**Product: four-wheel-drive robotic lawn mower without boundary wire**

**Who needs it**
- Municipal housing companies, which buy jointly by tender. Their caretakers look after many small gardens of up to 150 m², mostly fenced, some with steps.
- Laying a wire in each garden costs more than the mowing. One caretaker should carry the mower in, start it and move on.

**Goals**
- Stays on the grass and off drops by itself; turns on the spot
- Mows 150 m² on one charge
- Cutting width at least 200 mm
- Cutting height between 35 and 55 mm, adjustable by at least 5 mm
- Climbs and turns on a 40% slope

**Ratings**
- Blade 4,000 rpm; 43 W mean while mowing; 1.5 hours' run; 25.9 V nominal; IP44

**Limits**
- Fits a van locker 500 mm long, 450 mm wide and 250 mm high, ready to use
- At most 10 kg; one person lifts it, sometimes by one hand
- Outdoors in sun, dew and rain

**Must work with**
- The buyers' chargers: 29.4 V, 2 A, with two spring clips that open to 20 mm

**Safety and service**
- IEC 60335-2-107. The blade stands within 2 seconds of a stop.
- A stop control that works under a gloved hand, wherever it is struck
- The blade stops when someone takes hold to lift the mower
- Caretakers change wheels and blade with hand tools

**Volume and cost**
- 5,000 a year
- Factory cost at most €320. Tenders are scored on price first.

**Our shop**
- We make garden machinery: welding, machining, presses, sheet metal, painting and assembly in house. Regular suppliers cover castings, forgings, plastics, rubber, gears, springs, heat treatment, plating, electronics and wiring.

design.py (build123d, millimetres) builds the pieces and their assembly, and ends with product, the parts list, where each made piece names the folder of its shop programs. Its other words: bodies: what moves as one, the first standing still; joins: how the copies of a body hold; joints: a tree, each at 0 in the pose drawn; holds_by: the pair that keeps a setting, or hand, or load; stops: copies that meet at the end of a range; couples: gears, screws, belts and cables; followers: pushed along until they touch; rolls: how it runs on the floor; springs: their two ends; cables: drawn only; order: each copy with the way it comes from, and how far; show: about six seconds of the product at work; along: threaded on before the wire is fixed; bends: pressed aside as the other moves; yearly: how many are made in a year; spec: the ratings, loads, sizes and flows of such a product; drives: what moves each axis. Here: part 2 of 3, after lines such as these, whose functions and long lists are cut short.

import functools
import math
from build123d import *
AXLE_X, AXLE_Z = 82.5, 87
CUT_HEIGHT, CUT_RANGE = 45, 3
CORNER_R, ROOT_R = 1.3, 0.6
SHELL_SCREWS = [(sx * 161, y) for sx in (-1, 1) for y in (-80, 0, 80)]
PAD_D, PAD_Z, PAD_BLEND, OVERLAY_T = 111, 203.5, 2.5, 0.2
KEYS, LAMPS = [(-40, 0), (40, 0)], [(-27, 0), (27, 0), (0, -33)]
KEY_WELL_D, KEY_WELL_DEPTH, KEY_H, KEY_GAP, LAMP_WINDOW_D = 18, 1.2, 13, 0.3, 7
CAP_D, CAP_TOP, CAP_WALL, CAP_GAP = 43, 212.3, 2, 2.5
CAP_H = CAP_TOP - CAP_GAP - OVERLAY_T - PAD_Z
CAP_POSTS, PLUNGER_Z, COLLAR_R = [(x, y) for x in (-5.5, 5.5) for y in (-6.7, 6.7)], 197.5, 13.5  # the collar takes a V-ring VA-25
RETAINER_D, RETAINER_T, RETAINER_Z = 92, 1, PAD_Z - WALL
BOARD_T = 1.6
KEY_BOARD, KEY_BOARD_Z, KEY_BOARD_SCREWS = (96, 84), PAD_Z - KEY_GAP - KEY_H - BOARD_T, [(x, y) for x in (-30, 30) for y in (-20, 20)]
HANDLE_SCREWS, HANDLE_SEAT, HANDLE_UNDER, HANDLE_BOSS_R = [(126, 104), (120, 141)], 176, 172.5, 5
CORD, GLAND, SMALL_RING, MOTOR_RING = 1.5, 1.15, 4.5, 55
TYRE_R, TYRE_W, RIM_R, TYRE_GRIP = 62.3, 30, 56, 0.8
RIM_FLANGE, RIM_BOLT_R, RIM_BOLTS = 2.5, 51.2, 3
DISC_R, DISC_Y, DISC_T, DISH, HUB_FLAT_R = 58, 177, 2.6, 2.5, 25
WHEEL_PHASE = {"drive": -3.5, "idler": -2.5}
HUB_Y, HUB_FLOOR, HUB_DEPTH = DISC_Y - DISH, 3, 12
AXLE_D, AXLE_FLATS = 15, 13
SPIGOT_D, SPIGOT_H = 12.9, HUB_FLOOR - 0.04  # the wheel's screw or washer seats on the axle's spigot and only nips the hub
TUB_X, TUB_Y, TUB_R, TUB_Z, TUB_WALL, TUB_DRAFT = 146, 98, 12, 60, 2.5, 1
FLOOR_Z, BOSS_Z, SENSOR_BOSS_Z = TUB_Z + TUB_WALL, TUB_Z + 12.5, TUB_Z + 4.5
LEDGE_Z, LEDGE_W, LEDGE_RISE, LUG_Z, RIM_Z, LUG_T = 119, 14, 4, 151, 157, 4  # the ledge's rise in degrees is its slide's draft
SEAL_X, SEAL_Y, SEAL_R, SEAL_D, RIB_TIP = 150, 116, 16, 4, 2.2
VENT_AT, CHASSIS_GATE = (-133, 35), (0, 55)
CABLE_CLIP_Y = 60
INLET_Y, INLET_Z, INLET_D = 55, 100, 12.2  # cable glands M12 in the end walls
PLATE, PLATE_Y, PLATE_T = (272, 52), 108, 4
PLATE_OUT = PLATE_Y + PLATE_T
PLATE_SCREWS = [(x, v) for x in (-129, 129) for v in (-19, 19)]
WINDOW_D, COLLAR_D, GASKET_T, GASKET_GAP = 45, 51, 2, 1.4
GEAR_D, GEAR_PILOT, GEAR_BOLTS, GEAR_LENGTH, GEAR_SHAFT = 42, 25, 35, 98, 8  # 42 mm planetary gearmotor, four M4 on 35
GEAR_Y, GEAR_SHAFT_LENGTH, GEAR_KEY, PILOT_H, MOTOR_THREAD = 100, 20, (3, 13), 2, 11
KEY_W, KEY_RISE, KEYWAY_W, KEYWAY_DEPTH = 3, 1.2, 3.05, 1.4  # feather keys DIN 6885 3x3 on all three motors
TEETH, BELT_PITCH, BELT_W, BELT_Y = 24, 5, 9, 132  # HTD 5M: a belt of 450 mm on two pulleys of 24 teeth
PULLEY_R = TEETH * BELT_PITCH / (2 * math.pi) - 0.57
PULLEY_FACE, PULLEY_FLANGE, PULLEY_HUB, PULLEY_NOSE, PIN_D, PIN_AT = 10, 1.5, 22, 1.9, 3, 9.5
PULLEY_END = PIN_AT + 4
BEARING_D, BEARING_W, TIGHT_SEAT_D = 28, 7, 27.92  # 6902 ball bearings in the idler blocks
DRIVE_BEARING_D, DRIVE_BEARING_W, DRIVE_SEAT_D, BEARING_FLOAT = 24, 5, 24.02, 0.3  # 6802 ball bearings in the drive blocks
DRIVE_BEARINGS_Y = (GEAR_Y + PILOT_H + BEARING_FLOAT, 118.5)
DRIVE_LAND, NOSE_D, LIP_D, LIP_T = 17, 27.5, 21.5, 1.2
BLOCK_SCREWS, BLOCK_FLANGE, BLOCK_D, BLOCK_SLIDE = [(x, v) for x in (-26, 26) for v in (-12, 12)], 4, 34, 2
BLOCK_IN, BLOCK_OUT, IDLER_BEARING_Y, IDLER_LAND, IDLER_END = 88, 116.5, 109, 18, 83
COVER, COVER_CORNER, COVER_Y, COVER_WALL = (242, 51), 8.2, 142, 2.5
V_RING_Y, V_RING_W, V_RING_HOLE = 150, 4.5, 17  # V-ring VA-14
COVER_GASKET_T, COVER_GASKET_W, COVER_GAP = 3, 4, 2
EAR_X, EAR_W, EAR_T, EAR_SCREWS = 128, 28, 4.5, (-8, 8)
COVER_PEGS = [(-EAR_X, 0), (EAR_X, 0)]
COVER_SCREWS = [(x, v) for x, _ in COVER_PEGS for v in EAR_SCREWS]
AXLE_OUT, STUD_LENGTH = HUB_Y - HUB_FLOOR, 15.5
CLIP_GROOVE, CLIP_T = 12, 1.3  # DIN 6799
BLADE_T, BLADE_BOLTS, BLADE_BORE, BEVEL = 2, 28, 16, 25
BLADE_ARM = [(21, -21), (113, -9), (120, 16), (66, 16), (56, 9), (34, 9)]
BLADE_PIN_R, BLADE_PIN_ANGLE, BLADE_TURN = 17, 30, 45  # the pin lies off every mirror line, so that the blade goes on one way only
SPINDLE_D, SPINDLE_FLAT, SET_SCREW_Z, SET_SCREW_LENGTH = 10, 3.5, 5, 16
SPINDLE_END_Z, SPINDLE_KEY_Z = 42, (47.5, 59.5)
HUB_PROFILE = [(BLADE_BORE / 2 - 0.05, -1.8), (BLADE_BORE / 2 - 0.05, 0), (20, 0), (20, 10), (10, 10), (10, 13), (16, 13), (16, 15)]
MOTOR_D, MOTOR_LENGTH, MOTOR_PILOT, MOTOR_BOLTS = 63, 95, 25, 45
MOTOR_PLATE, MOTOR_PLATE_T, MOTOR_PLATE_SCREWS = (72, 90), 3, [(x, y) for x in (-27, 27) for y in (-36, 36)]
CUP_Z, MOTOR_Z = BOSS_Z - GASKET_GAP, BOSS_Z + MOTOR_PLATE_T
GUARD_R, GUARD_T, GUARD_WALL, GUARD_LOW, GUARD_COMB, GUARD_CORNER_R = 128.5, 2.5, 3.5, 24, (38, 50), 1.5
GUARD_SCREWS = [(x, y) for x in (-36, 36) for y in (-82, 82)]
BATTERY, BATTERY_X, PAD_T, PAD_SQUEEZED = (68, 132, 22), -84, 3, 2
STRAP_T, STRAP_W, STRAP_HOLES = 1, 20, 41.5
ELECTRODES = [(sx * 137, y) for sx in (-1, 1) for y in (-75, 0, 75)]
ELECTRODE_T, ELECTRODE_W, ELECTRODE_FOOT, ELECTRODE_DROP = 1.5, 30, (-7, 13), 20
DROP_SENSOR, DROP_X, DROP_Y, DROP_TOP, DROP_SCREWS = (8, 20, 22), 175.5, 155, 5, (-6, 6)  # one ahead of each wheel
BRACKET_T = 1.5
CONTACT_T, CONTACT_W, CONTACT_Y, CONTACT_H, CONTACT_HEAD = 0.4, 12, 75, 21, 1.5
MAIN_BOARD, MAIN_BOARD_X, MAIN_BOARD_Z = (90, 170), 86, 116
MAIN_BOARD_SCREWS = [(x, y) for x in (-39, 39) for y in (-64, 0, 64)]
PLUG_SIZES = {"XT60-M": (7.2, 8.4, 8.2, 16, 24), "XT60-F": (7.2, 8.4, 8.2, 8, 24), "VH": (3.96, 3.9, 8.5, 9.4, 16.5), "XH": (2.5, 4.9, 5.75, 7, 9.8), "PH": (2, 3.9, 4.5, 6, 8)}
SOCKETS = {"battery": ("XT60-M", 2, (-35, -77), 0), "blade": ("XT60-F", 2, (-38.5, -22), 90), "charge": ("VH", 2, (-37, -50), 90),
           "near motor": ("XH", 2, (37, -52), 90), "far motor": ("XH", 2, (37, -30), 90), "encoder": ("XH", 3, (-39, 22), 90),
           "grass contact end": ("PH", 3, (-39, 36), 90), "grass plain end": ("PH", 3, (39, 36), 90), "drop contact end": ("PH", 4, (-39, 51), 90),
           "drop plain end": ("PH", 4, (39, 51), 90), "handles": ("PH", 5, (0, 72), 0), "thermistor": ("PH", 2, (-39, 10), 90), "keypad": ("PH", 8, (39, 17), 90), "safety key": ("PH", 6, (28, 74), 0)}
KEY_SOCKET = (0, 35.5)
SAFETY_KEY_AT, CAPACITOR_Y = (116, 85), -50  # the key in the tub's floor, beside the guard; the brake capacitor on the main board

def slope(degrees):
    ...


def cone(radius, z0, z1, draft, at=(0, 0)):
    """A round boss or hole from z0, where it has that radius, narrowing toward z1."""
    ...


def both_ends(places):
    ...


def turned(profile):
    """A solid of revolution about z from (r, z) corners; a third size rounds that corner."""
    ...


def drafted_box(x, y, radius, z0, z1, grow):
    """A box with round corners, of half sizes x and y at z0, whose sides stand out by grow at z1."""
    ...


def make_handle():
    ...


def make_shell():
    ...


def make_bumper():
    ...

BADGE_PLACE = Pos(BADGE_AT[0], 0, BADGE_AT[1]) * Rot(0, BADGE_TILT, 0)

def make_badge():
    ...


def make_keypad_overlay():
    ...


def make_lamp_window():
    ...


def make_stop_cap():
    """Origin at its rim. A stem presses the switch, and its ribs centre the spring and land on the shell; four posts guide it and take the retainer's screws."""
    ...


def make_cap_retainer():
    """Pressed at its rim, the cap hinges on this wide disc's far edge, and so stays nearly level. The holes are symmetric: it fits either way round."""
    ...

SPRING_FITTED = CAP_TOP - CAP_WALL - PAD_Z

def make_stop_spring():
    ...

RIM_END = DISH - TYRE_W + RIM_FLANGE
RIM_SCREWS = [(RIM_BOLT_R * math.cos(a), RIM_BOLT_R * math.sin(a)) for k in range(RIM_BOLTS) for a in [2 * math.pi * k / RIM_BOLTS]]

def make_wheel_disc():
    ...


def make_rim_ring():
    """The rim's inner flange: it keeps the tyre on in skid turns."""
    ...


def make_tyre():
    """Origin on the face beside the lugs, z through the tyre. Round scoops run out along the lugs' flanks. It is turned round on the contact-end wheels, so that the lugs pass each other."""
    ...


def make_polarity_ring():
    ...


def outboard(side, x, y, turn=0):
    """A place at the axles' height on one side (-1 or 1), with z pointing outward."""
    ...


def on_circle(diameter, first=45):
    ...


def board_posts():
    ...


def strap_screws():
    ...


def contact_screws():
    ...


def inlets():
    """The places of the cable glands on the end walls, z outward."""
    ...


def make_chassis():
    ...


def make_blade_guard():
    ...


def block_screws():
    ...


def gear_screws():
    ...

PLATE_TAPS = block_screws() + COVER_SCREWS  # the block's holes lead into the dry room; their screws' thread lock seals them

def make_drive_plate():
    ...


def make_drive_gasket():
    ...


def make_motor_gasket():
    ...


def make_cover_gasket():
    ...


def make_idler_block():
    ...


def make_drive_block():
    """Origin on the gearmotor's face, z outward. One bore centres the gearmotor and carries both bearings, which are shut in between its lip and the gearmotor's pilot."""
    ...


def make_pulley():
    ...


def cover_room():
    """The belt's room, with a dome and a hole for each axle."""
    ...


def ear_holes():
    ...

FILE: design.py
def make_belt_cover():
    """Origin on the drive plate, z outward. Pads under its ears set the gasket's squeeze, and two pegs locate it. A V-ring runs on each dome."""
    deep, ear_end = COVER_Y - PLATE_OUT, PLATE[0] / 2 - 1
    with BuildPart() as p:
        add(drafted_box(COVER[0] / 2, COVER[1] / 2, COVER_CORNER, COVER_GAP, deep, -0.35))
        fillet(p.edges().group_by(Axis.Z)[-1], CORNER_R + COVER_WALL)
        add([cone(16.8, deep - 1, V_RING_Y - PLATE_OUT, 1.5, (x, 0)) for x in (-AXLE_X, AXLE_X)])
        fillet(p.edges(Select.NEW), CORNER_R)
        fillet(p.edges().group_by(Axis.Z)[-1], CORNER_R + COVER_WALL)
        add(drafted_box(ear_end, EAR_W / 2, 4, COVER_GAP, EAR_T, -0.05))
        add([Pos(side * (ear_end - 6.25), 0) * drafted_box(6.25, EAR_W / 2, 4, COVER_GAP, 0, -0.05) for side in (-1, 1)])
        add([cover_room(), *ear_holes()], mode=Mode.SUBTRACT)
        add([cone(1.98, 0, 0.5 - PLATE_T, 2, at) for at in COVER_PEGS])
    return p.part


JOURNAL_R = AXLE_D / 2 + 0.005  # k5 for the bearings
DRIVE_END_Z, DRIVE_LAND_Z = DRIVE_BEARINGS_Y[0] - AXLE_OUT, (DRIVE_BEARINGS_Y[0] + DRIVE_BEARING_W - AXLE_OUT, DRIVE_BEARINGS_Y[1] - AXLE_OUT)
SHAFT_BORE_D, SHAFT_BORE_DEPTH, KEYWAY_LENGTH, RUN_OUT_D = GEAR_SHAFT + 0.1, 19, 12.7, 4
WHEEL_TAP_DEPTH, WHEEL_DRILL_DEPTH = 19, 23
WHEEL_RELIEF_D, WHEEL_RELIEF_DEPTH, WHEEL_MOUTH_D = 10.5, 3, 11.2  # room for the thread's run-out and the fillet under the head of an ISO 7380 M10
DRIVE_PIN_Z, IDLER_PIN_Z = BELT_Y + PIN_AT - AXLE_OUT, BELT_Y - PIN_AT - AXLE_OUT
WHEEL_SEAT = [(SPIGOT_D / 2, SPIGOT_H), (SPIGOT_D / 2, 0), (JOURNAL_R - 0.3, 0), (JOURNAL_R, -0.3)]
FLATS_LENGTH = HUB_DEPTH + 1


def axle_cuts(pin_z):
    """The two flats that drive the wheel, and the hole for the pulley's pin."""
    with BuildPart() as p:
        with Locations((-AXLE_FLATS / 2 - 2, 0, -FLATS_LENGTH / 2), (AXLE_FLATS / 2 + 2, 0, -FLATS_LENGTH / 2)):
            Box(4, AXLE_D, FLATS_LENGTH)
        with Locations(Pos(0, 0, pin_z) * Rot(90, 0, 0)):
            Cylinder(PIN_D / 2, 30)
    return p.part


def make_drive_axle():
    """Origin on the face that seats the wheel, z outward. The gearmotor's keyed shaft floats in its inner end and carries torque only; the keyway runs out in a cross hole."""
    r, end, bore, land, (z0, z1) = JOURNAL_R, DRIVE_END_Z, SHAFT_BORE_D / 2, DRIVE_LAND / 2, DRIVE_LAND_Z
    tapped, drilled, floor = SPIGOT_H - WHEEL_TAP_DEPTH, SPIGOT_H - WHEEL_DRILL_DEPTH, DRIVE_END_Z + SHAFT_BORE_DEPTH
    mouth, relief, relieved = WHEEL_MOUTH_D / 2, WHEEL_RELIEF_D / 2, SPIGOT_H - WHEEL_RELIEF_DEPTH
    with BuildPart() as p:
        add(turned([(mouth, SPIGOT_H), *WHEEL_SEAT, (r, z1), (land, z1), (land, z0), (r, z0), (r, end + 0.5), (r - 0.5, end), (bore + 0.4, end), (bore, end + 0.4), (bore, floor),
                    (0, floor + bore * slope(20)), (0, drilled - 1.5), (4.25, drilled), (4.25, tapped), (5, tapped),
                    (5, relieved - (relief - 5) * slope(20)), (relief, relieved), (relief, SPIGOT_H - (mouth - relief))]))
        add(axle_cuts(DRIVE_PIN_Z), mode=Mode.SUBTRACT)
        with Locations((0, 0, end)):
            Box(GEAR_SHAFT / 2 + KEYWAY_DEPTH, KEYWAY_W, KEYWAY_LENGTH, align=(Align.MIN, Align.CENTER, Align.MIN), mode=Mode.SUBTRACT)
        with Locations(Pos(0, 0, end + KEYWAY_LENGTH) * Rot(0, 90, 0)):
            Cylinder(RUN_OUT_D / 2, DRIVE_LAND, align=(Align.CENTER, Align.CENTER, Align.MIN), mode=Mode.SUBTRACT)
    return p.part


IDLER_LAND_Z = (IDLER_BEARING_Y + BEARING_W - AXLE_OUT, BELT_Y - PULLEY_END - 0.1 - AXLE_OUT)
IDLER_GROOVE_Z, IDLER_END_Z, STUD_RELIEF = BLOCK_IN - 0.15 - AXLE_OUT, IDLER_END - AXLE_OUT, (7.7, 3)


def make_idler_axle():
    """Origin on the face that seats the wheel, z outward. It carries the charging current from its M10 stud to its inner end."""
    r, land, (z0, z1), groove, (relief, wide) = JOURNAL_R, IDLER_LAND / 2, IDLER_LAND_Z, IDLER_GROOVE_Z, STUD_RELIEF
    with BuildPart() as p:
        add(turned([(0, STUD_LENGTH), (4, STUD_LENGTH), (5, STUD_LENGTH - 1), (5, SPIGOT_H + wide), (relief / 2, SPIGOT_H + wide), (relief / 2, SPIGOT_H), *WHEEL_SEAT,
                    (r, z1), (land - 0.5, z1), (land, z1 - 0.8), (land, z0), (r, z0),
                    (r, groove), (CLIP_GROOVE / 2, groove), (CLIP_GROOVE / 2, groove - CLIP_T - 0.05), (r, groove - CLIP_T - 0.05), (r, IDLER_END_Z + 2), (r - 0.5, IDLER_END_Z + 1.5), (2, IDLER_END_Z), (0, IDLER_END_Z)]))
        add(axle_cuts(IDLER_PIN_Z), mode=Mode.SUBTRACT)
    return p.part


# ---------------------------------------------------------------- blade

def blade_outline():
    """Corners of the four-pointed star, counter-clockwise."""
    return [tuple(Vector(*corner).rotate(Axis.Z, 90 * k))[:2] for k in range(4) for corner in BLADE_ARM]


BLADE_CORNER = 2
BLADE_HOLES = [(BLADE_BORE, (0, 0)), *((5.5, at) for at in on_circle(BLADE_BOLTS, 0)), *((PIN_D + 0.6, at) for at in on_circle(2 * BLADE_PIN_R, BLADE_PIN_ANGLE))]
BLADE_PIN_AT = on_circle(2 * BLADE_PIN_R, BLADE_TURN + BLADE_PIN_ANGLE)[3]  # opposite the set screw, for balance
BLADE_EDGE = (50, 130, BLADE_ARM[2][1])


def make_blade():
    start, end, y = BLADE_EDGE
    with BuildPart() as p:
        with BuildSketch() as star:
            Polygon(*blade_outline(), align=None)
            fillet(star.vertices(), BLADE_CORNER)
            for d, at in BLADE_HOLES:
                with Locations(at):
                    Circle(d / 2, mode=Mode.SUBTRACT)
        extrude(amount=BLADE_T)
        with BuildPart(mode=Mode.PRIVATE) as bevel:
            with BuildSketch(Plane.YZ.offset(start)):
                Polygon((y, 0), (y, 3), (y - 3 / slope(BEVEL), 3), align=None)
            extrude(amount=end - start)
        with PolarLocations(0, 4):
            add(bevel.part, mode=Mode.SUBTRACT)
    return p.part


def make_blade_hub():
    """Origin on the blade's seat. It slides on the spindle's feather key to set the cutting height; its upper rim slings water off the motor."""
    low, high, bore = HUB_PROFILE[0][1], HUB_PROFILE[-1][1], SPINDLE_D / 2
    with BuildPart() as p:
        add(turned([(bore, low), *HUB_PROFILE, (bore + 0.5, high), (bore, high - 0.5)]))
        add([cone(2.5, 0, HUB_PROFILE[3][1], 0, at) for at in on_circle(BLADE_BOLTS, BLADE_TURN)], mode=Mode.SUBTRACT)
        add(cone(PIN_D / 2, 0, HUB_PROFILE[3][1], 0, BLADE_PIN_AT), mode=Mode.SUBTRACT)
        with Locations((0, 0, low)):
            Box(bore + KEYWAY_DEPTH, KEYWAY_W, high - low, align=(Align.MIN, Align.CENTER, Align.MIN), mode=Mode.SUBTRACT)
        with Locations(Pos(0, 0, SET_SCREW_Z) * Rot(0, -90, 0)):
            Cylinder(2.5, 25, align=(Align.CENTER, Align.CENTER, Align.MIN), mode=Mode.SUBTRACT)
    return p.part


MOTOR_PLATE_CORNER = 6
MOTOR_PLATE_HOLES = [(MOTOR_PILOT + 0.2, (0, 0)), *((5.5, at) for at in on_circle(MOTOR_BOLTS)), *((4.8, at) for at in MOTOR_PLATE_SCREWS)]


def make_motor_plate():
    """It takes the blade motor's screws metal on metal, and gives the motor's heat to the blade's draught."""
    return plate_with_holes(MOTOR_PLATE, MOTOR_PLATE_CORNER, MOTOR_PLATE_T, MOTOR_PLATE_HOLES)


# ---------------------------------------------------------------- bent strips, pad and boards

def bend_radius(thick):
    return max(1, thick)


def bent_strip(corners, thick, width):
    """A strip along y whose middle line runs through (x, z) corners."""
    with BuildPart() as p:
        with BuildSketch(Plane.XZ):
            with BuildLine():
                FilletPolyline(*corners, radius=bend_radius(thick) + thick / 2)
            trace(line_width=thick)
        extrude(amount=width / 2, both=True)
        fillet(p.edges().filter_by(lambda e: any(math.dist((e.center().X, e.center().Z), end) < 0.01 for end in (corners[0], corners[-1]))), STRIP_CORNER)
    return p.part


def pierced_strip(corners, thick, width, holes):
    """holes: diameter, the end it is measured from (0 or -1), its distance from that end, and y."""
    with BuildPart() as p:
        add(bent_strip(corners, thick, width))
        for d, end, distance, y in holes:
            start, toward_bend = (Vector(x, y, z) for x, z in (corners[end], corners[-2 if end else 1]))
            way = (toward_bend - start).normalized()
            with Locations(Plane(start + way * distance, z_dir=(way.Z, 0, -way.X))):
                Cylinder(d / 2, 2 * thick, mode=Mode.SUBTRACT)
    return p.part


STRIP_CORNER = 2
STRAP_LEG, STRAP_RISE, STRAP_END = BATTERY[0] / 2 + 1.2, FLOOR_Z + BATTERY[2] + PAD_SQUEEZED - BOSS_Z, STRAP_HOLES + 4.5
STRAP_LINE = [(-STRAP_END, STRAP_T / 2), (-STRAP_LEG, STRAP_T / 2), (-STRAP_LEG, STRAP_RISE + STRAP_T / 2), (STRAP_LEG, STRAP_RISE + STRAP_T / 2), (STRAP_LEG, STRAP_T / 2), (STRAP_END, STRAP_T / 2)]
ELECTRODE_LINE = [(ELECTRODE_FOOT[0], ELECTRODE_T / 2), (ELECTRODE_FOOT[1], ELECTRODE_T / 2), (ELECTRODE_FOOT[1], ELECTRODE_DROP)]
LEAF_Y, FOOT_END = IDLER_END - CONTACT_HEAD, 5
CONTACT_LINE = [(-FOOT_END, CONTACT_T / 2), (LEAF_Y - CONTACT_Y - CONTACT_T / 2, CONTACT_T / 2), (LEAF_Y - CONTACT_Y - CONTACT_T / 2, CONTACT_H)]
BRACKET_ARM, BRACKET_END = DROP_X - EAR_X - BRACKET_T / 2, DROP_Y + DROP_SENSOR[1] / 2 - PLATE_OUT - EAR_T
BRACKET_LINE = [(-FOOT_END, BRACKET_T / 2), (BRACKET_ARM, BRACKET_T / 2), (BRACKET_ARM, BRACKET_END)]
RIVET_D = 4

STRAP_PUNCHED = [(4, end, STRAP_END - STRAP_HOLES, 0) for end in (0, -1)]
ELECTRODE_PUNCHED = [(4, 0, -ELECTRODE_FOOT[0], 0)]  # for a self-clinching M4 stud
CONTACT_PUNCHED = [(3.8, 0, FOOT_END, 0), (RIVET_D + 0.1, -1, BOSS_Z + CONTACT_H - AXLE_Z, 0)]
BRACKET_PUNCHED = [*((4.5, 0, FOOT_END, v) for v in EAR_SCREWS), *((3.4, -1, DROP_SENSOR[1] / 2 + y, 0) for y in DROP_SCREWS)]


def make_battery_strap():
    return pierced_strip(STRAP_LINE, STRAP_T, STRAP_W, STRAP_PUNCHED)


def make_grass_electrode():
    return pierced_strip(ELECTRODE_LINE, ELECTRODE_T, ELECTRODE_W, ELECTRODE_PUNCHED)


def make_contact_spring():
    """Its leaf is bent further than it sits, and presses the contact rivet on the end of the idler axle."""
    return pierced_strip(CONTACT_LINE, CONTACT_T, CONTACT_W, CONTACT_PUNCHED)


def make_sensor_bracket():
    """Origin on the belt cover's ear, z outward. It holds a drop-off sensor ahead of the wheel, and serves all four corners."""
    return pierced_strip(BRACKET_LINE, BRACKET_T, EAR_W, BRACKET_PUNCHED)


def plate_with_holes(size, corner, thick, holes=()):
    with BuildPart() as p:
        with BuildSketch():
            RectangleRounded(*size, corner)
            for d, at in holes:
                with Locations(at):
                    Circle(d / 2, mode=Mode.SUBTRACT)
        extrude(amount=thick)
    return p.part


PAD_SIZE, PAD_CORNER = (BATTERY[0] - 6, STRAP_W), 2
BOARD_CORNER, MAIN_BOARD_HOLE, KEY_BOARD_HOLE = 3, 3.7, 3.2
HEAVY_PIN_HOLES = {"battery": 4.5, "blade": 4.5, "charge": 1.7}


def make_battery_pad():
    return plate_with_holes(PAD_SIZE, PAD_CORNER, PAD_T)


def make_main_board():
    """With the holes for its screws and for the heavy pins of the battery, blade and charge sockets."""
    pins = [(d, tuple(Vector(at) + Vector(k * PLUG_SIZES[family][0], 0).rotate(Axis.Z, turn))[:2])
            for name, d in HEAVY_PIN_HOLES.items() for family, _, at, turn in [SOCKETS[name]] for k in (-0.5, 0.5)]
    return plate_with_holes(MAIN_BOARD, BOARD_CORNER, BOARD_T, [(MAIN_BOARD_HOLE, at) for at in MAIN_BOARD_SCREWS] + pins)


def make_key_board():
    return plate_with_holes(KEY_BOARD, BOARD_CORNER, BOARD_T, [(KEY_BOARD_HOLE, at) for at in KEY_BOARD_SCREWS])


# ---------------------------------------------------------------- standard and bought parts

def ring(bore, outside, high):
    with BuildPart() as p:
        with BuildSketch():
            Circle(outside / 2)
            Circle(bore / 2, mode=Mode.SUBTRACT)
        extrude(amount=high)
    return p.part


def make_button_screw(d, length):
    """ISO 7380."""
    head, high, key = {3: (5.7, 1.65, 2), 4: (7.6, 2.2, 2.5), 5: (9.5, 2.75, 3), 10: (17.5, 5.5, 6)}[d]
    with BuildPart() as p:
        with BuildSketch(Plane.XZ):
            with BuildLine():
                Polyline((0.62 * key, high), (0, high), (0, -length), (d / 2 - 0.5, -length), (d / 2, 0.5 - length), (d / 2, 0), (head / 2, 0), (head / 2, 0.15 * high))
                RadiusArc((head / 2, 0.15 * high), (0.62 * key, high), -0.55 * head)
            make_face()
        revolve(axis=Axis.Z)
        with BuildSketch(Plane.XY.offset(high)):
            RegularPolygon(key / 2, 6, major_radius=False)
        extrude(amount=-0.6 * high, mode=Mode.SUBTRACT)
    return p.part


def make_cap_screw():
    """ISO 4762 M4x20."""
    with BuildPart() as p:
        add(turned([(0, -20), (1.55, -20), (2, -19.5), (2, 0), (3.5, 0), (3.5, 3.6), (3.15, 4), (0, 4)]))
        with BuildSketch(Plane.XY.offset(4)):
            RegularPolygon(1.5, 6, major_radius=False)
        extrude(amount=-2.2, mode=Mode.SUBTRACT)
    return p.part


def make_dome_nut():
    """DIN 1587 M10."""
    with BuildPart() as p:
        with BuildSketch():
            RegularPolygon(8, 6, major_radius=False)
        extrude(amount=8)
        add(turned([(0, 0), (8, 0), (9.3, 1), (9.3, 7), (8, 8), (0, 8)]), mode=Mode.INTERSECT)
        with BuildSketch(Plane.XZ):
            with BuildLine():
                Polyline((0, 20), (0, 8), (7.6, 8), (7.6, 12.4))
                RadiusArc((7.6, 12.4), (0, 20), -7.6)
            make_face()
        revolve(axis=Axis.Z)
        Cylinder(5, 12, align=(Align.CENTER, Align.CENTER, Align.MIN), mode=Mode.SUBTRACT)
    return p.part


def make_tapping_screw(d, length):
    """Pan-head thread-forming screw for plastics."""
    head, high = 0.95 * d, 0.83 * d
    with BuildPart() as p:
        add(turned([(0, -length), (0.1 * d, -length), (d / 2, 0.8 * d - length), (d / 2, 0), (head, 0), (head, 0.58 * high), (0.65 * d, high), (0, high)]))
        with BuildSketch(Plane.XY.offset(high)):
            Rectangle(d, 0.22 * d)
            Rectangle(0.22 * d, d)
        extrude(amount=-0.55 * high, mode=Mode.SUBTRACT)
    return p.part


def make_nut(d, flats, high, collar=0):
    with BuildPart() as p:
        with BuildSketch():
            RegularPolygon(flats / 2, 6, major_radius=False)
        extrude(amount=high)
        if collar:
            add(cone(0.47 * flats, high, high + collar, 15))
        Cylinder(d / 2, 4 * high, mode=Mode.SUBTRACT)
    return p.part


def make_set_screw():
    """ISO 4026 M5."""
    with BuildPart() as p:
        add(turned([(0, 0), (0, -SET_SCREW_LENGTH), (1.9, -SET_SCREW_LENGTH), (2.5, 0.6 - SET_SCREW_LENGTH), (2.5, 0)]))
        with BuildSketch():
            RegularPolygon(1.25, 6, major_radius=False)
        extrude(amount=-3, mode=Mode.SUBTRACT)
    return p.part


def make_pin(length):
    """ISO 8750, 3 mm, as fitted: free, it is 3.15 to 3.35 across."""
    r = PIN_D / 2 + 0.03
    return turned([(1, 0), (r - 0.2, 0), (r, 0.9), (r, length - 0.9), (r - 0.2, length), (1, length)])


def make_contact_rivet():
    """As set through leaf and terminal. Origin under its contact head, which lies toward +z."""
    r, grip = RIVET_D / 2, CONTACT_T + LUG_THICK
    return turned([(0, CONTACT_HEAD), (3.2, CONTACT_HEAD), (3.5, CONTACT_HEAD - 0.3), (3.5, 0), (r, 0), (r, -grip), (3.2, -grip), (3.2, -grip - 0.8), (2.4, -grip - 1.5), (0, -grip - 1.5)])


def make_cable_gland():
    """M12 x 1.5, its thread toward -z."""
    with BuildPart() as p:
        with BuildSketch():
            RegularPolygon(7.5, 6, major_radius=False)
        extrude(amount=3.5)
        add(turned([(0, -8), (6, -8), (6, 5.5), (8.4, 5.5), (8.4, 16), (7.9, 17.1), (6, 22), (0, 22)]))
        Cylinder(1.6, 50, mode=Mode.SUBTRACT)
    return p.part


def make_safety_key():
    """Origin on the socket's seat, its thread toward -z. The key is drawn in its socket as one piece."""
    with BuildPart() as p:
        add(turned([(0, -16), (4.5, -16), (4.5, -10), (6, -10), (6, 0), (8.5, 0), (8.5, 3), (7, 3), (7, 7), (0, 7)]))
        with Locations((0, 0, 6)):
            Box(13, 5, 15, align=(Align.CENTER, Align.CENTER, Align.MIN))
    return p.part


def make_stud():
    """Self-clinching, M4x12, from its flush head."""
    return turned([(0, 0), (2, 0), (2, 11.5), (1.55, 12), (0, 12)])


def make_o_ring(bore):
    with BuildPart() as p:
        Torus((bore + CORD) / 2, CORD / 2)
    return p.part


def make_v_ring(shaft, section, fitted):
    """Type A, from its back. Its bore and its lip are drawn a little into what they press on."""
    r, rim = shaft / 2 - 0.12 * section, shaft / 2 + section
    return turned([(r, 0), (rim, 0), (rim, 0.45 * fitted), (r + 0.35 * section, 0.6 * fitted), (rim, fitted - 0.4), (rim - 0.4, fitted + 0.2), (r, 0.7 * fitted)])


def make_cable_clip():
    """A self-adhesive base with a sprung hook; the leads pass along x."""
    with BuildPart() as p:
        Box(16, 16, 1, align=(Align.CENTER, Align.CENTER, Align.MIN))
        with BuildSketch(Plane.YZ):
            with Locations((0, 4.6)):
                RectangleRounded(14.4, 9, 2)
                RectangleRounded(12, 6.6, 0.8, mode=Mode.SUBTRACT)
            with Locations((4.5, 8.5)):
                Rectangle(0.8, 3, mode=Mode.SUBTRACT)
        extrude(amount=4, both=True)
    return p.part


def make_clip():
    """DIN 6799 12."""
    with BuildPart() as p:
        with BuildSketch():
            Circle(11.5)
            Circle(CLIP_GROOVE / 2, mode=Mode.SUBTRACT)
            Polygon((0, -4.9), (4, -4.9), (12, -6), (12, 6), (4, 4.9), (0, 4.9), align=None, mode=Mode.SUBTRACT)
        extrude(amount=CLIP_T)
    return p.part


def make_belt():
    """Its teeth are drawn on the straight runs; round the pulleys they lie in the grooves."""
    r = PULLEY_R + 0.01
    with BuildPart() as p:
        with BuildSketch():
            SlotCenterToCenter(2 * AXLE_X, 2 * r + 3.4)
            SlotCenterToCenter(2 * AXLE_X, 2 * r, mode=Mode.SUBTRACT)
            with GridLocations(BELT_PITCH, 2 * r - 0.9, 29, 2):
                Circle(1.5)
        extrude(amount=BELT_W / 2, both=True)
    return p.part


def make_gearmotor_case():
    """Origin on its mounting face, shaft toward +z. The rear cap holds the suppression capacitors and both terminals."""
    r, end, pilot = GEAR_D / 2, -GEAR_LENGTH, GEAR_PILOT / 2
    with BuildPart() as p:
        add(turned([(4.1, PILOT_H - 0.8), (11, PILOT_H - 0.8), (11, PILOT_H), (pilot, PILOT_H), (pilot, 0), (r, 0), (r, -43), (19.2, -43), (19.2, end + 6), (18, end + 6), (18, end), (0, end), (0, -12), (4.1, -12)]))
        add([cone(2, 0, -MOTOR_THREAD, 0, at) for at in on_circle(GEAR_BOLTS)], mode=Mode.SUBTRACT)
        with Locations((17.5, 0, end + 3)):
            Box(7, 10, 6)
    return p.part


def feather_key(shaft, z0, z1):
    """On the +x side of a shaft."""
    with BuildPart() as p:
        with BuildSketch(Plane.YZ.offset(shaft / 2 + KEY_RISE)):
            with Locations((0, (z0 + z1) / 2)):
                SlotOverall(z1 - z0, KEY_W, rotation=90)
        extrude(amount=-KEY_W)
    return p.part


def make_gearmotor_shaft():
    """With its feather key."""
    r, tip = GEAR_SHAFT / 2 - 0.01, GEAR_SHAFT_LENGTH
    with BuildPart() as p:
        add(turned([(0, -11.5), (r, -11.5), (r, tip - 0.5), (r - 0.5, tip), (0, tip)]))
        add(feather_key(GEAR_SHAFT, *GEAR_KEY))
    return p.part


def make_blade_motor_case():
    """Origin on its mounting face, which has an O-ring's groove; shaft downward. On top: the encoder's cap; on the side, near the top: the strain relief of the leads."""
    r, top, groove = MOTOR_D / 2, MOTOR_LENGTH, (MOTOR_RING + CORD) / 2
    with BuildPart() as p:
        add(turned([(5.1, -PILOT_H), (MOTOR_PILOT / 2, -PILOT_H), (MOTOR_PILOT / 2, 0), (r, 0), (r, 12), (r - 0.4, 12), (r - 0.4, top - 18), (r, top - 18), (r, top - 1), (r - 1, top), (20, top), (19, top + 10), (0, top + 10), (0, 40), (5.1, 40)]))
        add(ring(2 * groove - 2, 2 * groove + 2, GLAND), mode=Mode.SUBTRACT)
        add([cone(2.5, 0, MOTOR_THREAD, 0, at) for at in on_circle(MOTOR_BOLTS)], mode=Mode.SUBTRACT)
        with Locations(Pos(r, 0, top - 9) * Rot(0, 90, 0)):
            Cylinder(5, 12)
    return p.part

def make_blade_motor_shaft():
    """Ordered with a feather key, a tapped end for the washer that keeps the hub on, and a closed flat, whose ends stop the hub's set screw at the lowest and the highest cut."""
    r, middle, end = SPINDLE_D / 2 - 0.01, CUT_HEIGHT + BLADE_T + SET_SCREW_Z - MOTOR_Z, SPINDLE_END_Z - MOTOR_Z
    with BuildPart() as p:
        add(turned([(0, end + MOTOR_THREAD), (2, end + MOTOR_THREAD), (2, end), (r - 0.5, end), (r, end + 0.5), (r, 39.5), (0, 39.5)]))
        with Locations((-SPINDLE_FLAT - 2, 0, middle)):
            Box(4, SPINDLE_D, 2 * CUT_RANGE + 5, mode=Mode.SUBTRACT)
        add(feather_key(SPINDLE_D, *(z - MOTOR_Z for z in SPINDLE_KEY_Z)))
    return p.part


def make_battery():
    """Seven 18650 cells side by side under their protection board, in a sleeve."""
    length, width, high = BATTERY
    cell = width / 7
    with BuildPart() as p:
        with BuildSketch(Plane.YZ):
            with Locations((0, cell / 2)):
                with GridLocations(cell - 0.01, 0, 7, 1):
                    Circle(cell / 2)
                Rectangle(width - cell, cell - 3)
            with Locations((0, high - 4)):
                RectangleRounded(width - cell, 8, 2)
        extrude(amount=length / 2, both=True)
    return p.part


def make_seal_cord():
    with BuildPart() as p:
        with BuildSketch(mode=Mode.PRIVATE) as path:
            RectangleRounded(2 * SEAL_X, 2 * SEAL_Y, SEAL_R)
        with BuildSketch(Plane.XZ):
            with Locations((SEAL_X, 0)):
                Circle(SEAL_D / 2)
        sweep(path=path.sketch.wire())
    return p.part


LUG_THICK = 0.6


def make_ring_terminal():
    with BuildPart() as p:
        with BuildSketch():
            Circle(3.8)
            with Locations((5, 0)):
                Rectangle(8, 3)
            Circle(2.15, mode=Mode.SUBTRACT)
        extrude(amount=LUG_THICK)
        with Locations(Pos(10.5, 0, 1.7) * Rot(0, 90, 0)):
            Cylinder(1.65, 7)
    return p.part


def make_drop_sensor():
    """Origin on its mounting face, between two M3 inserts. Its window looks down, and its lead leaves at the top."""
    deep, wide, high = DROP_SENSOR
    with BuildPart() as p:
        with Locations((0, 0, DROP_TOP)):
            Box(deep, wide, high, align=(Align.MIN, Align.CENTER, Align.MAX))
        fillet(p.edges().filter_by(Axis.X), 1.5)
        with Locations((deep / 2, 0, DROP_TOP - high)):
            Box(deep - 2.5, wide - 5, 1, mode=Mode.SUBTRACT)
        add(cone(2.3, DROP_TOP, DROP_TOP + 3, 5, (deep / 2, 0)))
        with Locations(*(Pos(0, y, 0) * Rot(0, 90, 0) for y in DROP_SCREWS)):
            Cylinder(1.5, 12, mode=Mode.SUBTRACT)
    return p.part


def make_stop_switch_case():
    with BuildPart() as p:
        Box(12.8, 6.5, 4.5, align=(Align.CENTER, Align.CENTER, Align.MIN))
        add(cone(1.55, 5, 0.5, 0), mode=Mode.SUBTRACT)
    return p.part


def make_stop_switch_plunger():
    return cone(1.5, 3, PLUNGER_Z - KEY_BOARD_Z - BOARD_T, 0)


def make_key_switch():
    with BuildPart() as p:
        Box(6, 6, 3.5, align=(Align.CENTER, Align.CENTER, Align.MIN))
        add(cone(1.75, 3.5, KEY_H, 1.5))
    return p.part


def make_lamp():
    """A 3 mm LED on its spacer."""
    top = KEY_H - 0.5
    with BuildPart() as p:
        add(turned([(0, 0), (2.3, 0), (2.3, top - 5), (1.5, top - 5), (1.5, top), (0, top)]))
        fillet(p.edges().sort_by(Axis.Z)[-1], 1)
    return p.part


def make_plug(family, ways):
    """A wire-to-board socket with its plug in it. Origin amid the pins; the plug's key stands in the middle of the slot in the socket's wall."""
    pitch, ends, depth, socket, mated = PLUG_SIZES[family]
    width, on_board = pitch * (ways - 1) + ends, (Align.CENTER, Align.CENTER, Align.MIN)
    with BuildPart() as p:
        with Locations((0, -0.55)):
            Box(width, depth, socket, align=on_board)
            Box(width - 1.4, depth - 1.4, mated, align=on_board)
        with Locations((0, depth / 2 - 0.55, 1.5)):
            Box(width - 3, 1.4, socket, align=on_board, mode=Mode.SUBTRACT)
            Box(1, 1.4, mated - 1.5, align=on_board)
    return p.part


def make_heavy_plug(family):
    """An XT60 socket with its plug in it. Origin amid the pins; two bevelled corners key it."""
    pitch, ends, depth, socket, mated = PLUG_SIZES[family]
    with BuildPart() as p:
        for z0, z1, less in ((0, socket - 0.3, 0), (socket - 0.3, socket, 1), (socket, mated, 0)):
            with BuildSketch(Plane.XY.offset(z0)) as section:
                Rectangle(pitch + ends - less, depth - less)
                chamfer(section.vertices().group_by(Axis.X)[0], 2.4)
            extrude(amount=z1 - z0)
    return p.part


def make_side_plug():
    """JST PH, eight ways, side entry. Origin amid the pins, mouth toward +y."""
    pitch, ends, *_ = PLUG_SIZES["PH"]
    width, on_board = 7 * pitch + ends, (Align.CENTER, Align.MIN, Align.MIN)
    with BuildPart() as p:
        with Locations((0, -1.35)):
            Box(width, 7.6, 4.8, align=on_board)
        with Locations((0, 6.25, 0.6)):
            Box(width - 1.4, 2, 3.6, align=on_board)
    return p.part


# ---------------------------------------------------------------- assembly

SIDES = (-1, 1)
SIDE_NAME = {-1: "near", 1: "far"}
UNDER = Rot(180, 0, 0)
BLADE_TOP, KEY_TOP, MAIN_TOP = CUT_HEIGHT + BLADE_T, KEY_BOARD_Z + BOARD_T, MAIN_BOARD_Z + BOARD_T
HANDLE_POINTS = both_ends(HANDLE_SCREWS)
SENSING_POINTS = [(HANDLE_SCREWS[0][0], side * HANDLE_SCREWS[0][1]) for side in SIDES]
CABLE_CLIPS = [(0, side * CABLE_CLIP_Y) for side in SIDES]


def drive_axis(side, y):
    return outboard(side, AXLE_X, y, 90 * side + WHEEL_PHASE["drive"])


def idler_axis(side, y):
    return outboard(side, -AXLE_X, y, 90 * side + WHEEL_PHASE["idler"])


def wheels(y):
    """The places of the two plain-end wheels, then of the two contact-end wheels."""
    return [axis(side, y) for axis in (drive_axis, idler_axis) for side in SIDES]


def on_plate(places, y):
    return [outboard(side, 0, y) * Pos(*at) for side in SIDES for at in places]


def corners():
    """The places of the four drop-off sensors, x away from the wheel."""
    return [Pos(sx * DROP_X, side * DROP_Y, AXLE_Z) * Rot(0, 0, 180 * (sx < 0)) for side in SIDES for sx in (-1, 1)]


def plugs(family, ways):
    """The places of one kind of plug on the main board."""
    return [Pos(MAIN_BOARD_X + x, y, MAIN_TOP) * Rot(0, 0, turn) for *kind, (x, y), turn in SOCKETS.values() if kind == [family, ways]]


def tail(at):
    """Which way the terminal on a grass electrode points, in degrees."""
    return -90 if at[1] > 0 else 90


if __name__ == "__main__":
    handle, bumper, badge, disc, tyre, polarity = make_handle(), make_bumper(), make_badge(), make_wheel_disc(), make_tyre(), make_polarity_ring()
    plate, gasket, block, pulley, cover, belt = make_drive_plate(), make_drive_gasket(), make_idler_block(), make_pulley(), make_belt_cover(), make_belt()
    drive_axle, idler_axle, drive_block, gear_case, gear_shaft = make_drive_axle(), make_idler_axle(), make_drive_block(), make_gearmotor_case(), make_gearmotor_shaft()
    inner_ring, outer_ring, pin, clip = ring(AXLE_D, 19.2, BEARING_W), ring(19.6, BEARING_D, BEARING_W), make_pin(PULLEY_HUB), make_clip()
    drive_inner_ring, drive_outer_ring = ring(AXLE_D, 17.9, DRIVE_BEARING_W), ring(18.3, DRIVE_BEARING_D, DRIVE_BEARING_W)
    shaft_seal, cover_gasket, bracket, cable_gland = make_v_ring(AXLE_D, 3, V_RING_W), make_cover_gasket(), make_sensor_bracket(), make_cable_gland()
    small_ring, rim_ring, window, stud, cable_clip = make_o_ring(SMALL_RING), make_rim_ring(), make_lamp_window(), make_stud(), make_cable_clip()
    m3, m4, m5, m10, cap_screw = make_button_screw(3, 6), make_button_screw(4, 10), make_button_screw(5, 12), make_button_screw(10, 16), make_cap_screw()
    small, medium, large = make_tapping_screw(2.9, 9.5), make_tapping_screw(3.5, 9.5), make_tapping_screw(4.2, 13)
    washer, nut_washer, rivet = ring(4.3, 12, 1), ring(10.5, 30, 2.5), make_contact_rivet()
    dome_nut, lock_nut, gland_nut, terminal = make_dome_nut(), make_nut(4, 7, 3.2, 1.8), make_nut(12, 17, 5), make_ring_terminal()
    electrode, contact, sensor, key, lamp = make_grass_electrode(), make_contact_spring(), make_drop_sensor(), make_key_switch(), make_lamp()
    bearing_places = [idler_axis(s, y) for s in SIDES for y in (BLOCK_IN, IDLER_BEARING_Y)]
    drive_bearing_places = [drive_axis(s, y) for s in SIDES for y in DRIVE_BEARINGS_Y]

    assembly = Compound(children=[
        Pos(0, 0, 0) * make_chassis(),  # Chassis-1
        Pos(0, 0, 0) * make_shell(),  # Shell-1
        *[Rot(0, 0, a) * handle for a in (180, 0)],  # Handle
        *[Pos(*at, HANDLE_UNDER - LUG_THICK * (at in SENSING_POINTS)) * UNDER * large for at in HANDLE_POINTS],  # Handle screw
        *[Pos(*at, HANDLE_SEAT - GLAND / 2) * small_ring for at in HANDLE_POINTS],  # Handle O-ring
        *[Pos(*at, HANDLE_UNDER) * Rot(0, 180, 0) * terminal for at in SENSING_POINTS],  # Handle terminal
        *[Rot(0, 0, a) * bumper for a in (180, 0)],  # Bumper
        *[Rot(0, 0, a) * BADGE_PLACE * badge for a in (180, 0)],  # Badge
        Pos(0, 0, PAD_Z) * make_keypad_overlay(),  # Keypad overlay-1
        *[Pos(*at, PAD_Z - OVERLAY_T) * window for at in LAMPS],  # Lamp window
        Pos(0, 0, PAD_Z) * make_v_ring(2 * COLLAR_R, 4, SPRING_FITTED),  # Stop button seal-1
        Pos(0, 0, CAP_TOP - CAP_H) * make_stop_cap(),  # Stop button cap-1
        Pos(0, 0, PAD_Z) * make_stop_spring(),  # Stop spring-1
        Pos(0, 0, RETAINER_Z - RETAINER_T) * make_cap_retainer(),  # Cap retainer-1
        *[Pos(*at, RETAINER_Z - RETAINER_T) * UNDER * small for at in CAP_POSTS],  # Cap screw
        Pos(0, 0, KEY_BOARD_Z) * make_key_board(),  # Key board-1
        Pos(0, 0, KEY_TOP) * make_stop_switch_case(),  # Stop switch-1
        Pos(0, 0, KEY_TOP) * make_stop_switch_plunger(),  # Stop switch plunger-1
        *[Pos(*at, KEY_TOP) * key for at in KEYS],  # Key switch
        *[Pos(*at, KEY_TOP) * lamp for at in LAMPS],  # Status LED
        *[Pos(*at, KEY_BOARD_Z) * UNDER * small for at in KEY_BOARD_SCREWS],  # Key board screw
        Pos(0, 0, LUG_Z + SEAL_D / 2) * make_seal_cord(),  # Seal cord-1
        *[Pos(*at, LUG_Z - LUG_T) * UNDER * large for at in SHELL_SCREWS],  # Shell screw
        *[outboard(s, 0, PLATE_Y) * plate for s in SIDES],  # Drive plate
        *[place * gasket for place in on_plate([(-AXLE_X, 0), (AXLE_X, 0)], PLATE_Y - GASKET_T)],  # Drive gasket
        *[place * large for place in on_plate(PLATE_SCREWS, PLATE_OUT)],  # Plate screw
        *[outboard(s, AXLE_X, GEAR_Y) * gear_case for s in SIDES],  # Gearmotor
        *[drive_axis(s, GEAR_Y) * gear_shaft for s in SIDES],  # Gearmotor shaft
        *[outboard(s, AXLE_X, GEAR_Y) * drive_block for s in SIDES],  # Drive block
        *[place * cap_screw for place in on_plate(gear_screws(), PLATE_OUT)],  # Gearmotor screw with thread lock
        *[place * drive_inner_ring for place in drive_bearing_places],  # Drive bearing 2RS inner ring
        *[place * drive_outer_ring for place in drive_bearing_places],  # Drive bearing 2RS outer ring
        *[drive_axis(s, AXLE_OUT) * drive_axle for s in SIDES],  # Drive axle
        *[idler_axis(s, AXLE_OUT) * idler_axle for s in SIDES],  # Idler axle
        *[drive_axis(s, BELT_Y) * pulley for s in SIDES],  # Pulley
        *[idler_axis(s, BELT_Y) * UNDER * pulley for s in SIDES],  # Pulley
        *[axis(s, y) * Rot(90, 0, 0) * Pos(0, 0, -PULLEY_HUB / 2) * pin for axis, y in ((drive_axis, BELT_Y + PIN_AT), (idler_axis, BELT_Y - PIN_AT)) for s in SIDES],  # Pulley pin
        *[outboard(s, 0, BELT_Y) * belt for s in SIDES],  # Toothed belt
        *[outboard(s, -AXLE_X, PLATE_OUT) * block for s in SIDES],  # Idler block
        *[place * washer for place in on_plate(block_screws(), PLATE_OUT + BLOCK_FLANGE)],  # Block washer
        *[place * m4 for place in on_plate(block_screws(), PLATE_OUT + BLOCK_FLANGE + 1)],  # Block screw with thread lock
        *[place * inner_ring for place in bearing_places],  # Bearing 2RS inner ring
        *[place * outer_ring for place in bearing_places],  # Bearing 2RS outer ring
        *[idler_axis(s, BLOCK_IN - 0.15 - CLIP_T) * clip for s in SIDES],  # Axle clip
        *[idler_axis(s, V_RING_Y + V_RING_W) * UNDER * shaft_seal for s in SIDES],  # Idler shaft seal
        *[drive_axis(s, V_RING_Y + V_RING_W) * UNDER * shaft_seal for s in SIDES],  # Drive shaft seal
        *[outboard(s, 0, PLATE_OUT) * cover_gasket for s in SIDES],  # Cover gasket
        *[outboard(s, 0, PLATE_OUT) * cover for s in SIDES],  # Belt cover
        *[outboard(s, x, PLATE_OUT + EAR_T, 180 * (x < 0)) * bracket for s in SIDES for x, _ in COVER_PEGS],  # Sensor bracket
        *[place * m4 for place in on_plate(COVER_SCREWS, PLATE_OUT + EAR_T + BRACKET_T)],  # Cover screw with thread lock
        *[place * disc for place in wheels(HUB_Y)],  # Wheel disc
        *[place * UNDER * rim_ring for place in wheels(HUB_Y + RIM_END)],  # Rim ring
        *[place * Pos(*at) * UNDER * medium for place in wheels(DISC_Y - TYRE_W) for at in RIM_SCREWS],  # Rim screw
        *[drive_axis(s, DISC_Y) * UNDER * tyre for s in SIDES],  # Tyre
        *[idler_axis(s, DISC_Y - TYRE_W) * tyre for s in SIDES],  # Tyre
        *[drive_axis(s, AXLE_OUT + SPIGOT_H) * m10 for s in SIDES],  # Wheel screw with thread lock
        *[idler_axis(s, AXLE_OUT + SPIGOT_H) * nut_washer for s in SIDES],  # Charging washer
        *[idler_axis(s, AXLE_OUT + SPIGOT_H + 2.5) * Rot(0, 0, 30) * dome_nut for s in SIDES],  # Charging nut with thread lock
        idler_axis(-1, HUB_Y) * polarity,  # Plus ring-1
        idler_axis(1, HUB_Y) * polarity,  # Minus ring-1
        *[Pos(*at, BOSS_Z) * Rot(0, 0, math.copysign(90, at[1])) * contact for at in contact_screws()],  # Contact spring
        *[outboard(s, -AXLE_X, LEAF_Y - CONTACT_T) * UNDER * terminal for s in SIDES],  # Contact terminal
        *[outboard(s, -AXLE_X, LEAF_Y) * rivet for s in SIDES],  # Contact rivet
        *[Pos(*at, BOSS_Z + CONTACT_T) * medium for at in contact_screws()],  # Contact screw
        Pos(0, 0, MOTOR_Z) * make_blade_motor_case(),  # Blade motor-1
        Pos(0, 0, MOTOR_Z) * make_blade_motor_shaft(),  # Blade motor shaft-1
        Pos(0, 0, MOTOR_Z + GLAND / 2) * make_o_ring(MOTOR_RING),  # Motor O-ring-1
        Pos(0, 0, BOSS_Z) * make_motor_plate(),  # Motor plate-1
        Pos(0, 0, CUP_Z) * make_motor_gasket(),  # Motor gasket-1
        *[Pos(*at, BOSS_Z) * UNDER * m5 for at in on_circle(MOTOR_BOLTS)],  # Blade motor screw with thread lock
        *[Pos(*at, MOTOR_Z) * large for at in MOTOR_PLATE_SCREWS],  # Motor plate screw
        Pos(0, 0, BLADE_TOP) * make_blade_hub(),  # Blade hub-1
        Pos(-SPINDLE_FLAT - SET_SCREW_LENGTH, 0, BLADE_TOP + SET_SCREW_Z) * Rot(0, -90, 0) * make_set_screw(),  # Height set screw with nylon patch-1
        Pos(0, 0, SPINDLE_END_Z) * UNDER * washer,  # Spindle washer-1
        Pos(0, 0, SPINDLE_END_Z - 1) * UNDER * m4,  # Spindle screw with thread lock-1
        Pos(*BLADE_PIN_AT, CUT_HEIGHT) * make_pin(12),  # Blade pin-1
        Pos(0, 0, CUT_HEIGHT) * Rot(0, 0, BLADE_TURN) * make_blade(),  # Blade-1
        *[Pos(*at, CUT_HEIGHT) * UNDER * m5 for at in on_circle(BLADE_BOLTS, BLADE_TURN)],  # Blade screw with thread lock
        Pos(0, 0, 0) * make_blade_guard(),  # Blade guard-1
        *[Pos(*at, TUB_Z - GUARD_T) * UNDER * medium for at in GUARD_SCREWS],  # Guard screw
        *[Pos(*at, TUB_Z) * Rot(0, 0, 180 * (at[0] < 0)) * UNDER * electrode for at in ELECTRODES],  # Grass sensor electrode
        *[Pos(*at, TUB_Z - ELECTRODE_T) * stud for at in ELECTRODES],  # Electrode stud
        *[Pos(*at, TUB_Z + GLAND / 2) * small_ring for at in ELECTRODES],  # Electrode O-ring
        *[Pos(*at, SENSOR_BOSS_Z) * Rot(0, 0, tail(at)) * terminal for at in ELECTRODES],  # Electrode terminal
        *[Pos(*at, SENSOR_BOSS_Z + LUG_THICK) * lock_nut for at in ELECTRODES],  # Electrode nut
        *[place * sensor for place in corners()],  # Drop-off sensor
        *[place * Pos(-BRACKET_T, y, 0) * Rot(0, -90, 0) * m3 for place in corners() for y in DROP_SCREWS],  # Sensor screw with thread lock
        *[place * cable_gland for place in inlets()],  # Cable gland
        *[place * Pos(0, 0, -TUB_WALL) * UNDER * gland_nut for place in inlets()],  # Gland nut
        Pos(*SAFETY_KEY_AT, TUB_Z) * UNDER * make_safety_key(),  # Safety key-1
        Pos(*SAFETY_KEY_AT, FLOOR_Z) * gland_nut,  # Safety key nut-1
        *[Pos(*at, FLOOR_Z) * cable_clip for at in CABLE_CLIPS],  # Cable clip
        Pos(*VENT_AT, FLOOR_Z) * cone(6, 0, 0.4, 0),  # Vent membrane-1
        Pos(BATTERY_X, 0, FLOOR_Z) * make_battery(),  # Battery-1
        Pos(BATTERY_X, 0, BOSS_Z + STRAP_RISE - PAD_T) * make_battery_pad(),  # Battery pad-1
        Pos(BATTERY_X, 0, BOSS_Z) * make_battery_strap(),  # Battery strap-1
        *[Pos(*at, BOSS_Z + STRAP_T) * medium for at in strap_screws()],  # Strap screw
        Pos(MAIN_BOARD_X, 0, MAIN_BOARD_Z) * make_main_board(),  # Main board-1
        *[Pos(*at, MAIN_TOP) * medium for at in board_posts()],  # Main board screw
        *[place * make_heavy_plug("XT60-M") for place in plugs("XT60-M", 2)],  # Battery plug
        *[place * make_heavy_plug("XT60-F") for place in plugs("XT60-F", 2)],  # Blade drive plug
        *[place * make_plug("VH", 2) for place in plugs("VH", 2)],  # Charge plug
        *[place * make_plug("XH", 2) for place in plugs("XH", 2)],  # Power plug
        *[place * make_plug("XH", 3) for place in plugs("XH", 3)],  # Encoder plug
        *[place * make_plug("PH", 2) for place in plugs("PH", 2)],  # Two-way signal plug
        *[place * make_plug("PH", 3) for place in plugs("PH", 3)],  # Three-way signal plug
        *[place * make_plug("PH", 4) for place in plugs("PH", 4)],  # Four-way signal plug
        *[place * make_plug("PH", 5) for place in plugs("PH", 5)],  # Five-way signal plug
        *[place * make_plug("PH", 8) for place in plugs("PH", 8)],  # Keypad plug
        *[place * make_plug("PH", 6) for place in plugs("PH", 6)],  # Safety key plug
        Pos(MAIN_BOARD_X, CAPACITOR_Y, MAIN_TOP) * cone(9, 0, 36, 0),  # Brake capacitor-1
        Pos(*KEY_SOCKET, KEY_TOP) * make_side_plug(),  # Key board plug-1
    ])


# ---------------------------------------------------------------- product

def copies(name, first, last=None):
    """Names of copies first to last, or 1 to first."""
    return [f"{name}-{k}" for k in (range(first, last + 1) if last else range(1, first + 1))]


def of_side(name, side, count):
    return copies(name, 1 + count * (side > 0), count * (1 + (side > 0)))


def made(folder, material, finish, **more):
    return {"folder": folder, "material": material, "finish": finish, **more}


def bought(name, material, finish, grams, **more):
    return {"bought": name, "material": material, "finish": finish, "grams": grams, **more}


def thread(male, d, pitch, start, end):
    return {"male": male, "d": d, "pitch": pitch, "from": list(start), "to": list(end)}


def rounded(way):
    return [round(v, 4) for v in way]


def put(names, way, travel=40):
    return {"put": [names] if isinstance(names, str) else names, "from": list(way), "travel": travel}


def bearing(k, name="Bearing"):
    return [f"{name} 2RS inner ring-{k}", f"{name} 2RS outer ring-{k}"]


def lead(d, colour, *points):
    """A cable through points on the frame."""
    ways = [(Vector(b) - Vector(p)).normalized() + (Vector(p) - Vector(a)).normalized() for a, p, b in zip(points, points[1:], points[2:])]
    ways = [Vector(points[1]) - Vector(points[0]), *ways, Vector(points[-1]) - Vector(points[-2])]
    return {"d": d, "finish": f"{colour} plastic", "through": [["frame", list(p), [round(v, 2) for v in way.normalized()]] for p, way in zip(points, ways)]}


def into(socket, shift=0):
    """The last points of a lead, down into its socket on the main board."""
    family, _, (x, y), turn = SOCKETS[socket]
    x, y = (x, y + shift) if turn else (x + shift, y)
    return [(MAIN_BOARD_X + x, y, MAIN_TOP + PLUG_SIZES[family][-1] + high) for high in (4, 0)]


def clipped(side, across, high):
    """Two points of a lead, through the clip on that side."""
    return [(x, side * CABLE_CLIP_Y + across, FLOOR_Z + high) for x in (-12, 12)]


def from_sensor(sx, side):
    """The first points of a drop-off sensor's lead: up, inward along the shell's end, and through its gland."""
    x, gland_at = DROP_X + DROP_SENSOR[0] / 2, lambda out: (Pos(TUB_X + (INLET_Z - TUB_Z) * slope(TUB_DRAFT), INLET_Y, INLET_Z) * Rot(0, 90 + TUB_DRAFT, 0) * Pos(0, 0, out)).position
    way = [(x, DROP_Y, AXLE_Z + DROP_TOP + 3), (x, DROP_Y - 0.5, 99), (x, DROP_Y - 12, 108), (184, 100, 106), (188, INLET_Y + 14, 101), *map(gland_at, (30, 22, -8, -12))]
    return [(round(sx * x, 1), round(side * y, 1), round(z, 1)) for x, y, z in way]


def side_steps(side):
    """One side's drive, built on its plate."""
    n, name, out, inward = 1 + (side > 0), SIDE_NAME[side], (0, side, 0), (0, -side, 0)
    across = lambda axis, way: rounded((axis(side, 0) * Pos(way)).position - axis(side, 0).position)
    return [
        # The outer bearing is pressed onto the bare axle by its inner ring, and into the block by its outer ring; the inner bearing by both rings, with the axle's wheel seat on the anvil
        {"group": f"{name} idler axle", "steps": [{"put": [f"Idler axle-{n}"]}, put(bearing(2 * n), inward, 50)]},
        {"group": f"{name} idler", "steps": [
            {"put": [f"Idler block-{n}"]}, put(f"@{name} idler axle", out, 60), put(bearing(2 * n - 1), inward), put(f"Axle clip-{n}", across(idler_axis, (-1, 0, 0)), 30)]},
        {"group": f"{name} axle", "steps": [{"put": [f"Drive axle-{n}"]}, put(bearing(2 * n - 1, "Drive bearing"), inward), put(bearing(2 * n, "Drive bearing"), out, 70)]},
        *({"group": f"sensor {k}", "steps": [{"put": [f"Sensor bracket-{k}"]}, put(f"Drop-off sensor-{k}", (sx, 0, 0)), put(copies("Sensor screw with thread lock", 2 * k - 1, 2 * k), (-sx, 0, 0), 20)]}
          for k, sx in ((2 * n - 1, -1), (2 * n, 1))),
        {"group": f"{name} drive", "steps": [
            {"put": [f"Drive plate-{n}"]}, put(of_side("Drive gasket", side, 2), inward), put(f"Cover gasket-{n}", out),
            put(f"Drive block-{n}", inward), put(f"@{name} axle", inward, 90), put([f"Gearmotor-{n}", f"Gearmotor shaft-{n}"], inward), put(of_side("Gearmotor screw with thread lock", side, 4), out),
            put(f"Pulley-{n}", out, 70), put(f"Pulley pin-{n}", across(drive_axis, (0, 1, 0)), 30),
            # The block is slid toward the drive while belt and pulley go on; then the axle is pulled out with 80 N and the screws are tightened
            put(f"@{name} idler", out, 50), put(of_side("Block washer", side, 4), out), put(f"Toothed belt-{n}", out, 70),
            put(f"Pulley-{n + 2}", out, 80), put(f"Pulley pin-{n + 2}", across(idler_axis, (0, -1, 0)), 30), put(of_side("Block screw with thread lock", side, 4), out),
            put(f"Belt cover-{n}", out, 90), put(f"@sensor {2 * n - 1}", out), put(f"@sensor {2 * n}", out), put(of_side("Cover screw with thread lock", side, 4), out),
            put([f"Drive shaft seal-{n}", f"Idler shaft seal-{n}"], out, 50)]},
        put(f"@{name} drive", out, 130), put(of_side("Plate screw", side, 4), out),
        {"group": f"{name} contact", "steps": [{"put": [f"Contact spring-{n}"]}, put(f"Contact terminal-{n}", inward, 20), put(f"Contact rivet-{n}", out, 20)]},
        put(f"@{name} contact", UP, 110), put(f"Contact screw-{n}", UP, 110)]


def wheel_steps(side):
    n, out, inward = 1 + (side > 0), (0, side, 0), (0, -side, 0)
    steps = []
    for k in (n + 2, n):
        screws = copies("Rim screw", RIM_BOLTS * (k - 1) + 1, RIM_BOLTS * k)
        steps += [{"group": f"wheel {k}", "steps": [{"put": [f"Wheel disc-{k}"]}, put(f"Tyre-{k}", inward), put(f"Rim ring-{k}", inward), put(screws, inward)]}, put(f"@wheel {k}", out, 60)]
    return steps + [put(f"Wheel screw with thread lock-{n}", out), put("Plus ring-1" if side < 0 else "Minus ring-1", out), put(f"Charging washer-{n}", out), put(f"Charging nut with thread lock-{n}", out)]


def wheel_body(k):
    return [*(f"{name}-{k}" for name in ("Pulley", "Pulley pin", "Wheel disc", "Tyre", "Rim ring")), *copies("Rim screw", RIM_BOLTS * (k - 1) + 1, RIM_BOLTS * k)]


UP, DOWN = (0, 0, 1), (0, 0, -1)
TERMINAL_Y = LEAF_Y - CONTACT_T - 1.7
BLADE_MOTOR = "brushed DC blade motor 63 mm 24 V 100 W 4000 rpm with sealed drive end, keyed shaft, encoder and suppression capacitors"
GEARMOTOR = "brushed DC geared motor 42 mm 24 V 12 W, 100:1, 33 rpm, 2 N m, with keyed shaft and suppression capacitors"
STOP_SWITCH = "sealed push switch, normally closed, opens at 0.8 mm of its 2.5 mm travel, 30 V 0.1 A"
RING_TERMINAL = bought("crimp ring terminal M4", "brass", "tin", 0.7)
PLUG_NAMES = {("XT60-M", 2): "Battery plug", ("XT60-F", 2): "Blade drive plug", ("VH", 2): "Charge plug", ("XH", 2): "Power plug", ("XH", 3): "Encoder plug",
              ("PH", 2): "Two-way signal plug", ("PH", 3): "Three-way signal plug", ("PH", 4): "Four-way signal plug", ("PH", 5): "Five-way signal plug", ("PH", 8): "Keypad plug", ("PH", 6): "Safety key plug"}
MAIN_PLUGS = [copy for kind, name in PLUG_NAMES.items() for copy in copies(name, len(plugs(*kind)))]
EPDM = {"finish": "black rubber", "material": "rubber EPDM"}
STAINLESS = {"finish": "stainless steel", "material": "stainless steel 304"}

product = {
    "name": "Robotic lawn mower, four-wheel drive, without boundary wire",
    "yearly": 5000,
    "pieces": {
        "Chassis": made("chassis", "ASA", "#2b2c2e plastic"),
        "Shell": made("shell", "ASA", "#0a6357 plastic"),
        "Handle": made("handle", "aluminium A380", "#c4c6c9 paint"),  # sensed through one of its screws: a touch stops the blade
        "Bumper": made("bumper", "TPE", "#625f5d plastic"),
        "Badge": made("badge", "ABS", "chrome"),
        "Keypad overlay": made("keypad_overlay", "PET", "#5a5654 plastic"),
        "Lamp window": made("lamp_window", "PET", "clear"),
        "Stop button cap": made("stop_cap", "ASA", "#dc2a1c plastic"),
        "Cap retainer": made("cap_retainer", "galvanised steel DX51D", "zinc steel"),
        "Stop spring": made("stop_spring", "stainless steel 304", "stainless steel"),
        "Key board": made("key_board", "FR4", "green"),
        "Main board": made("main_board", "FR4", "green"),
        "Drive plate": made("drive_plate", "mild steel S235", "zinc steel", threads=[thread(False, 4, 0.7, (*at, PLATE_T), (*at, 0)) for at in PLATE_TAPS]),
        # Gaskets and pad are self-adhesive closed-cell EPDM sponge
        "Drive gasket": made("drive_gasket", "foam", "black foam"),
        "Cover gasket": made("cover_gasket", "foam", "black foam"),
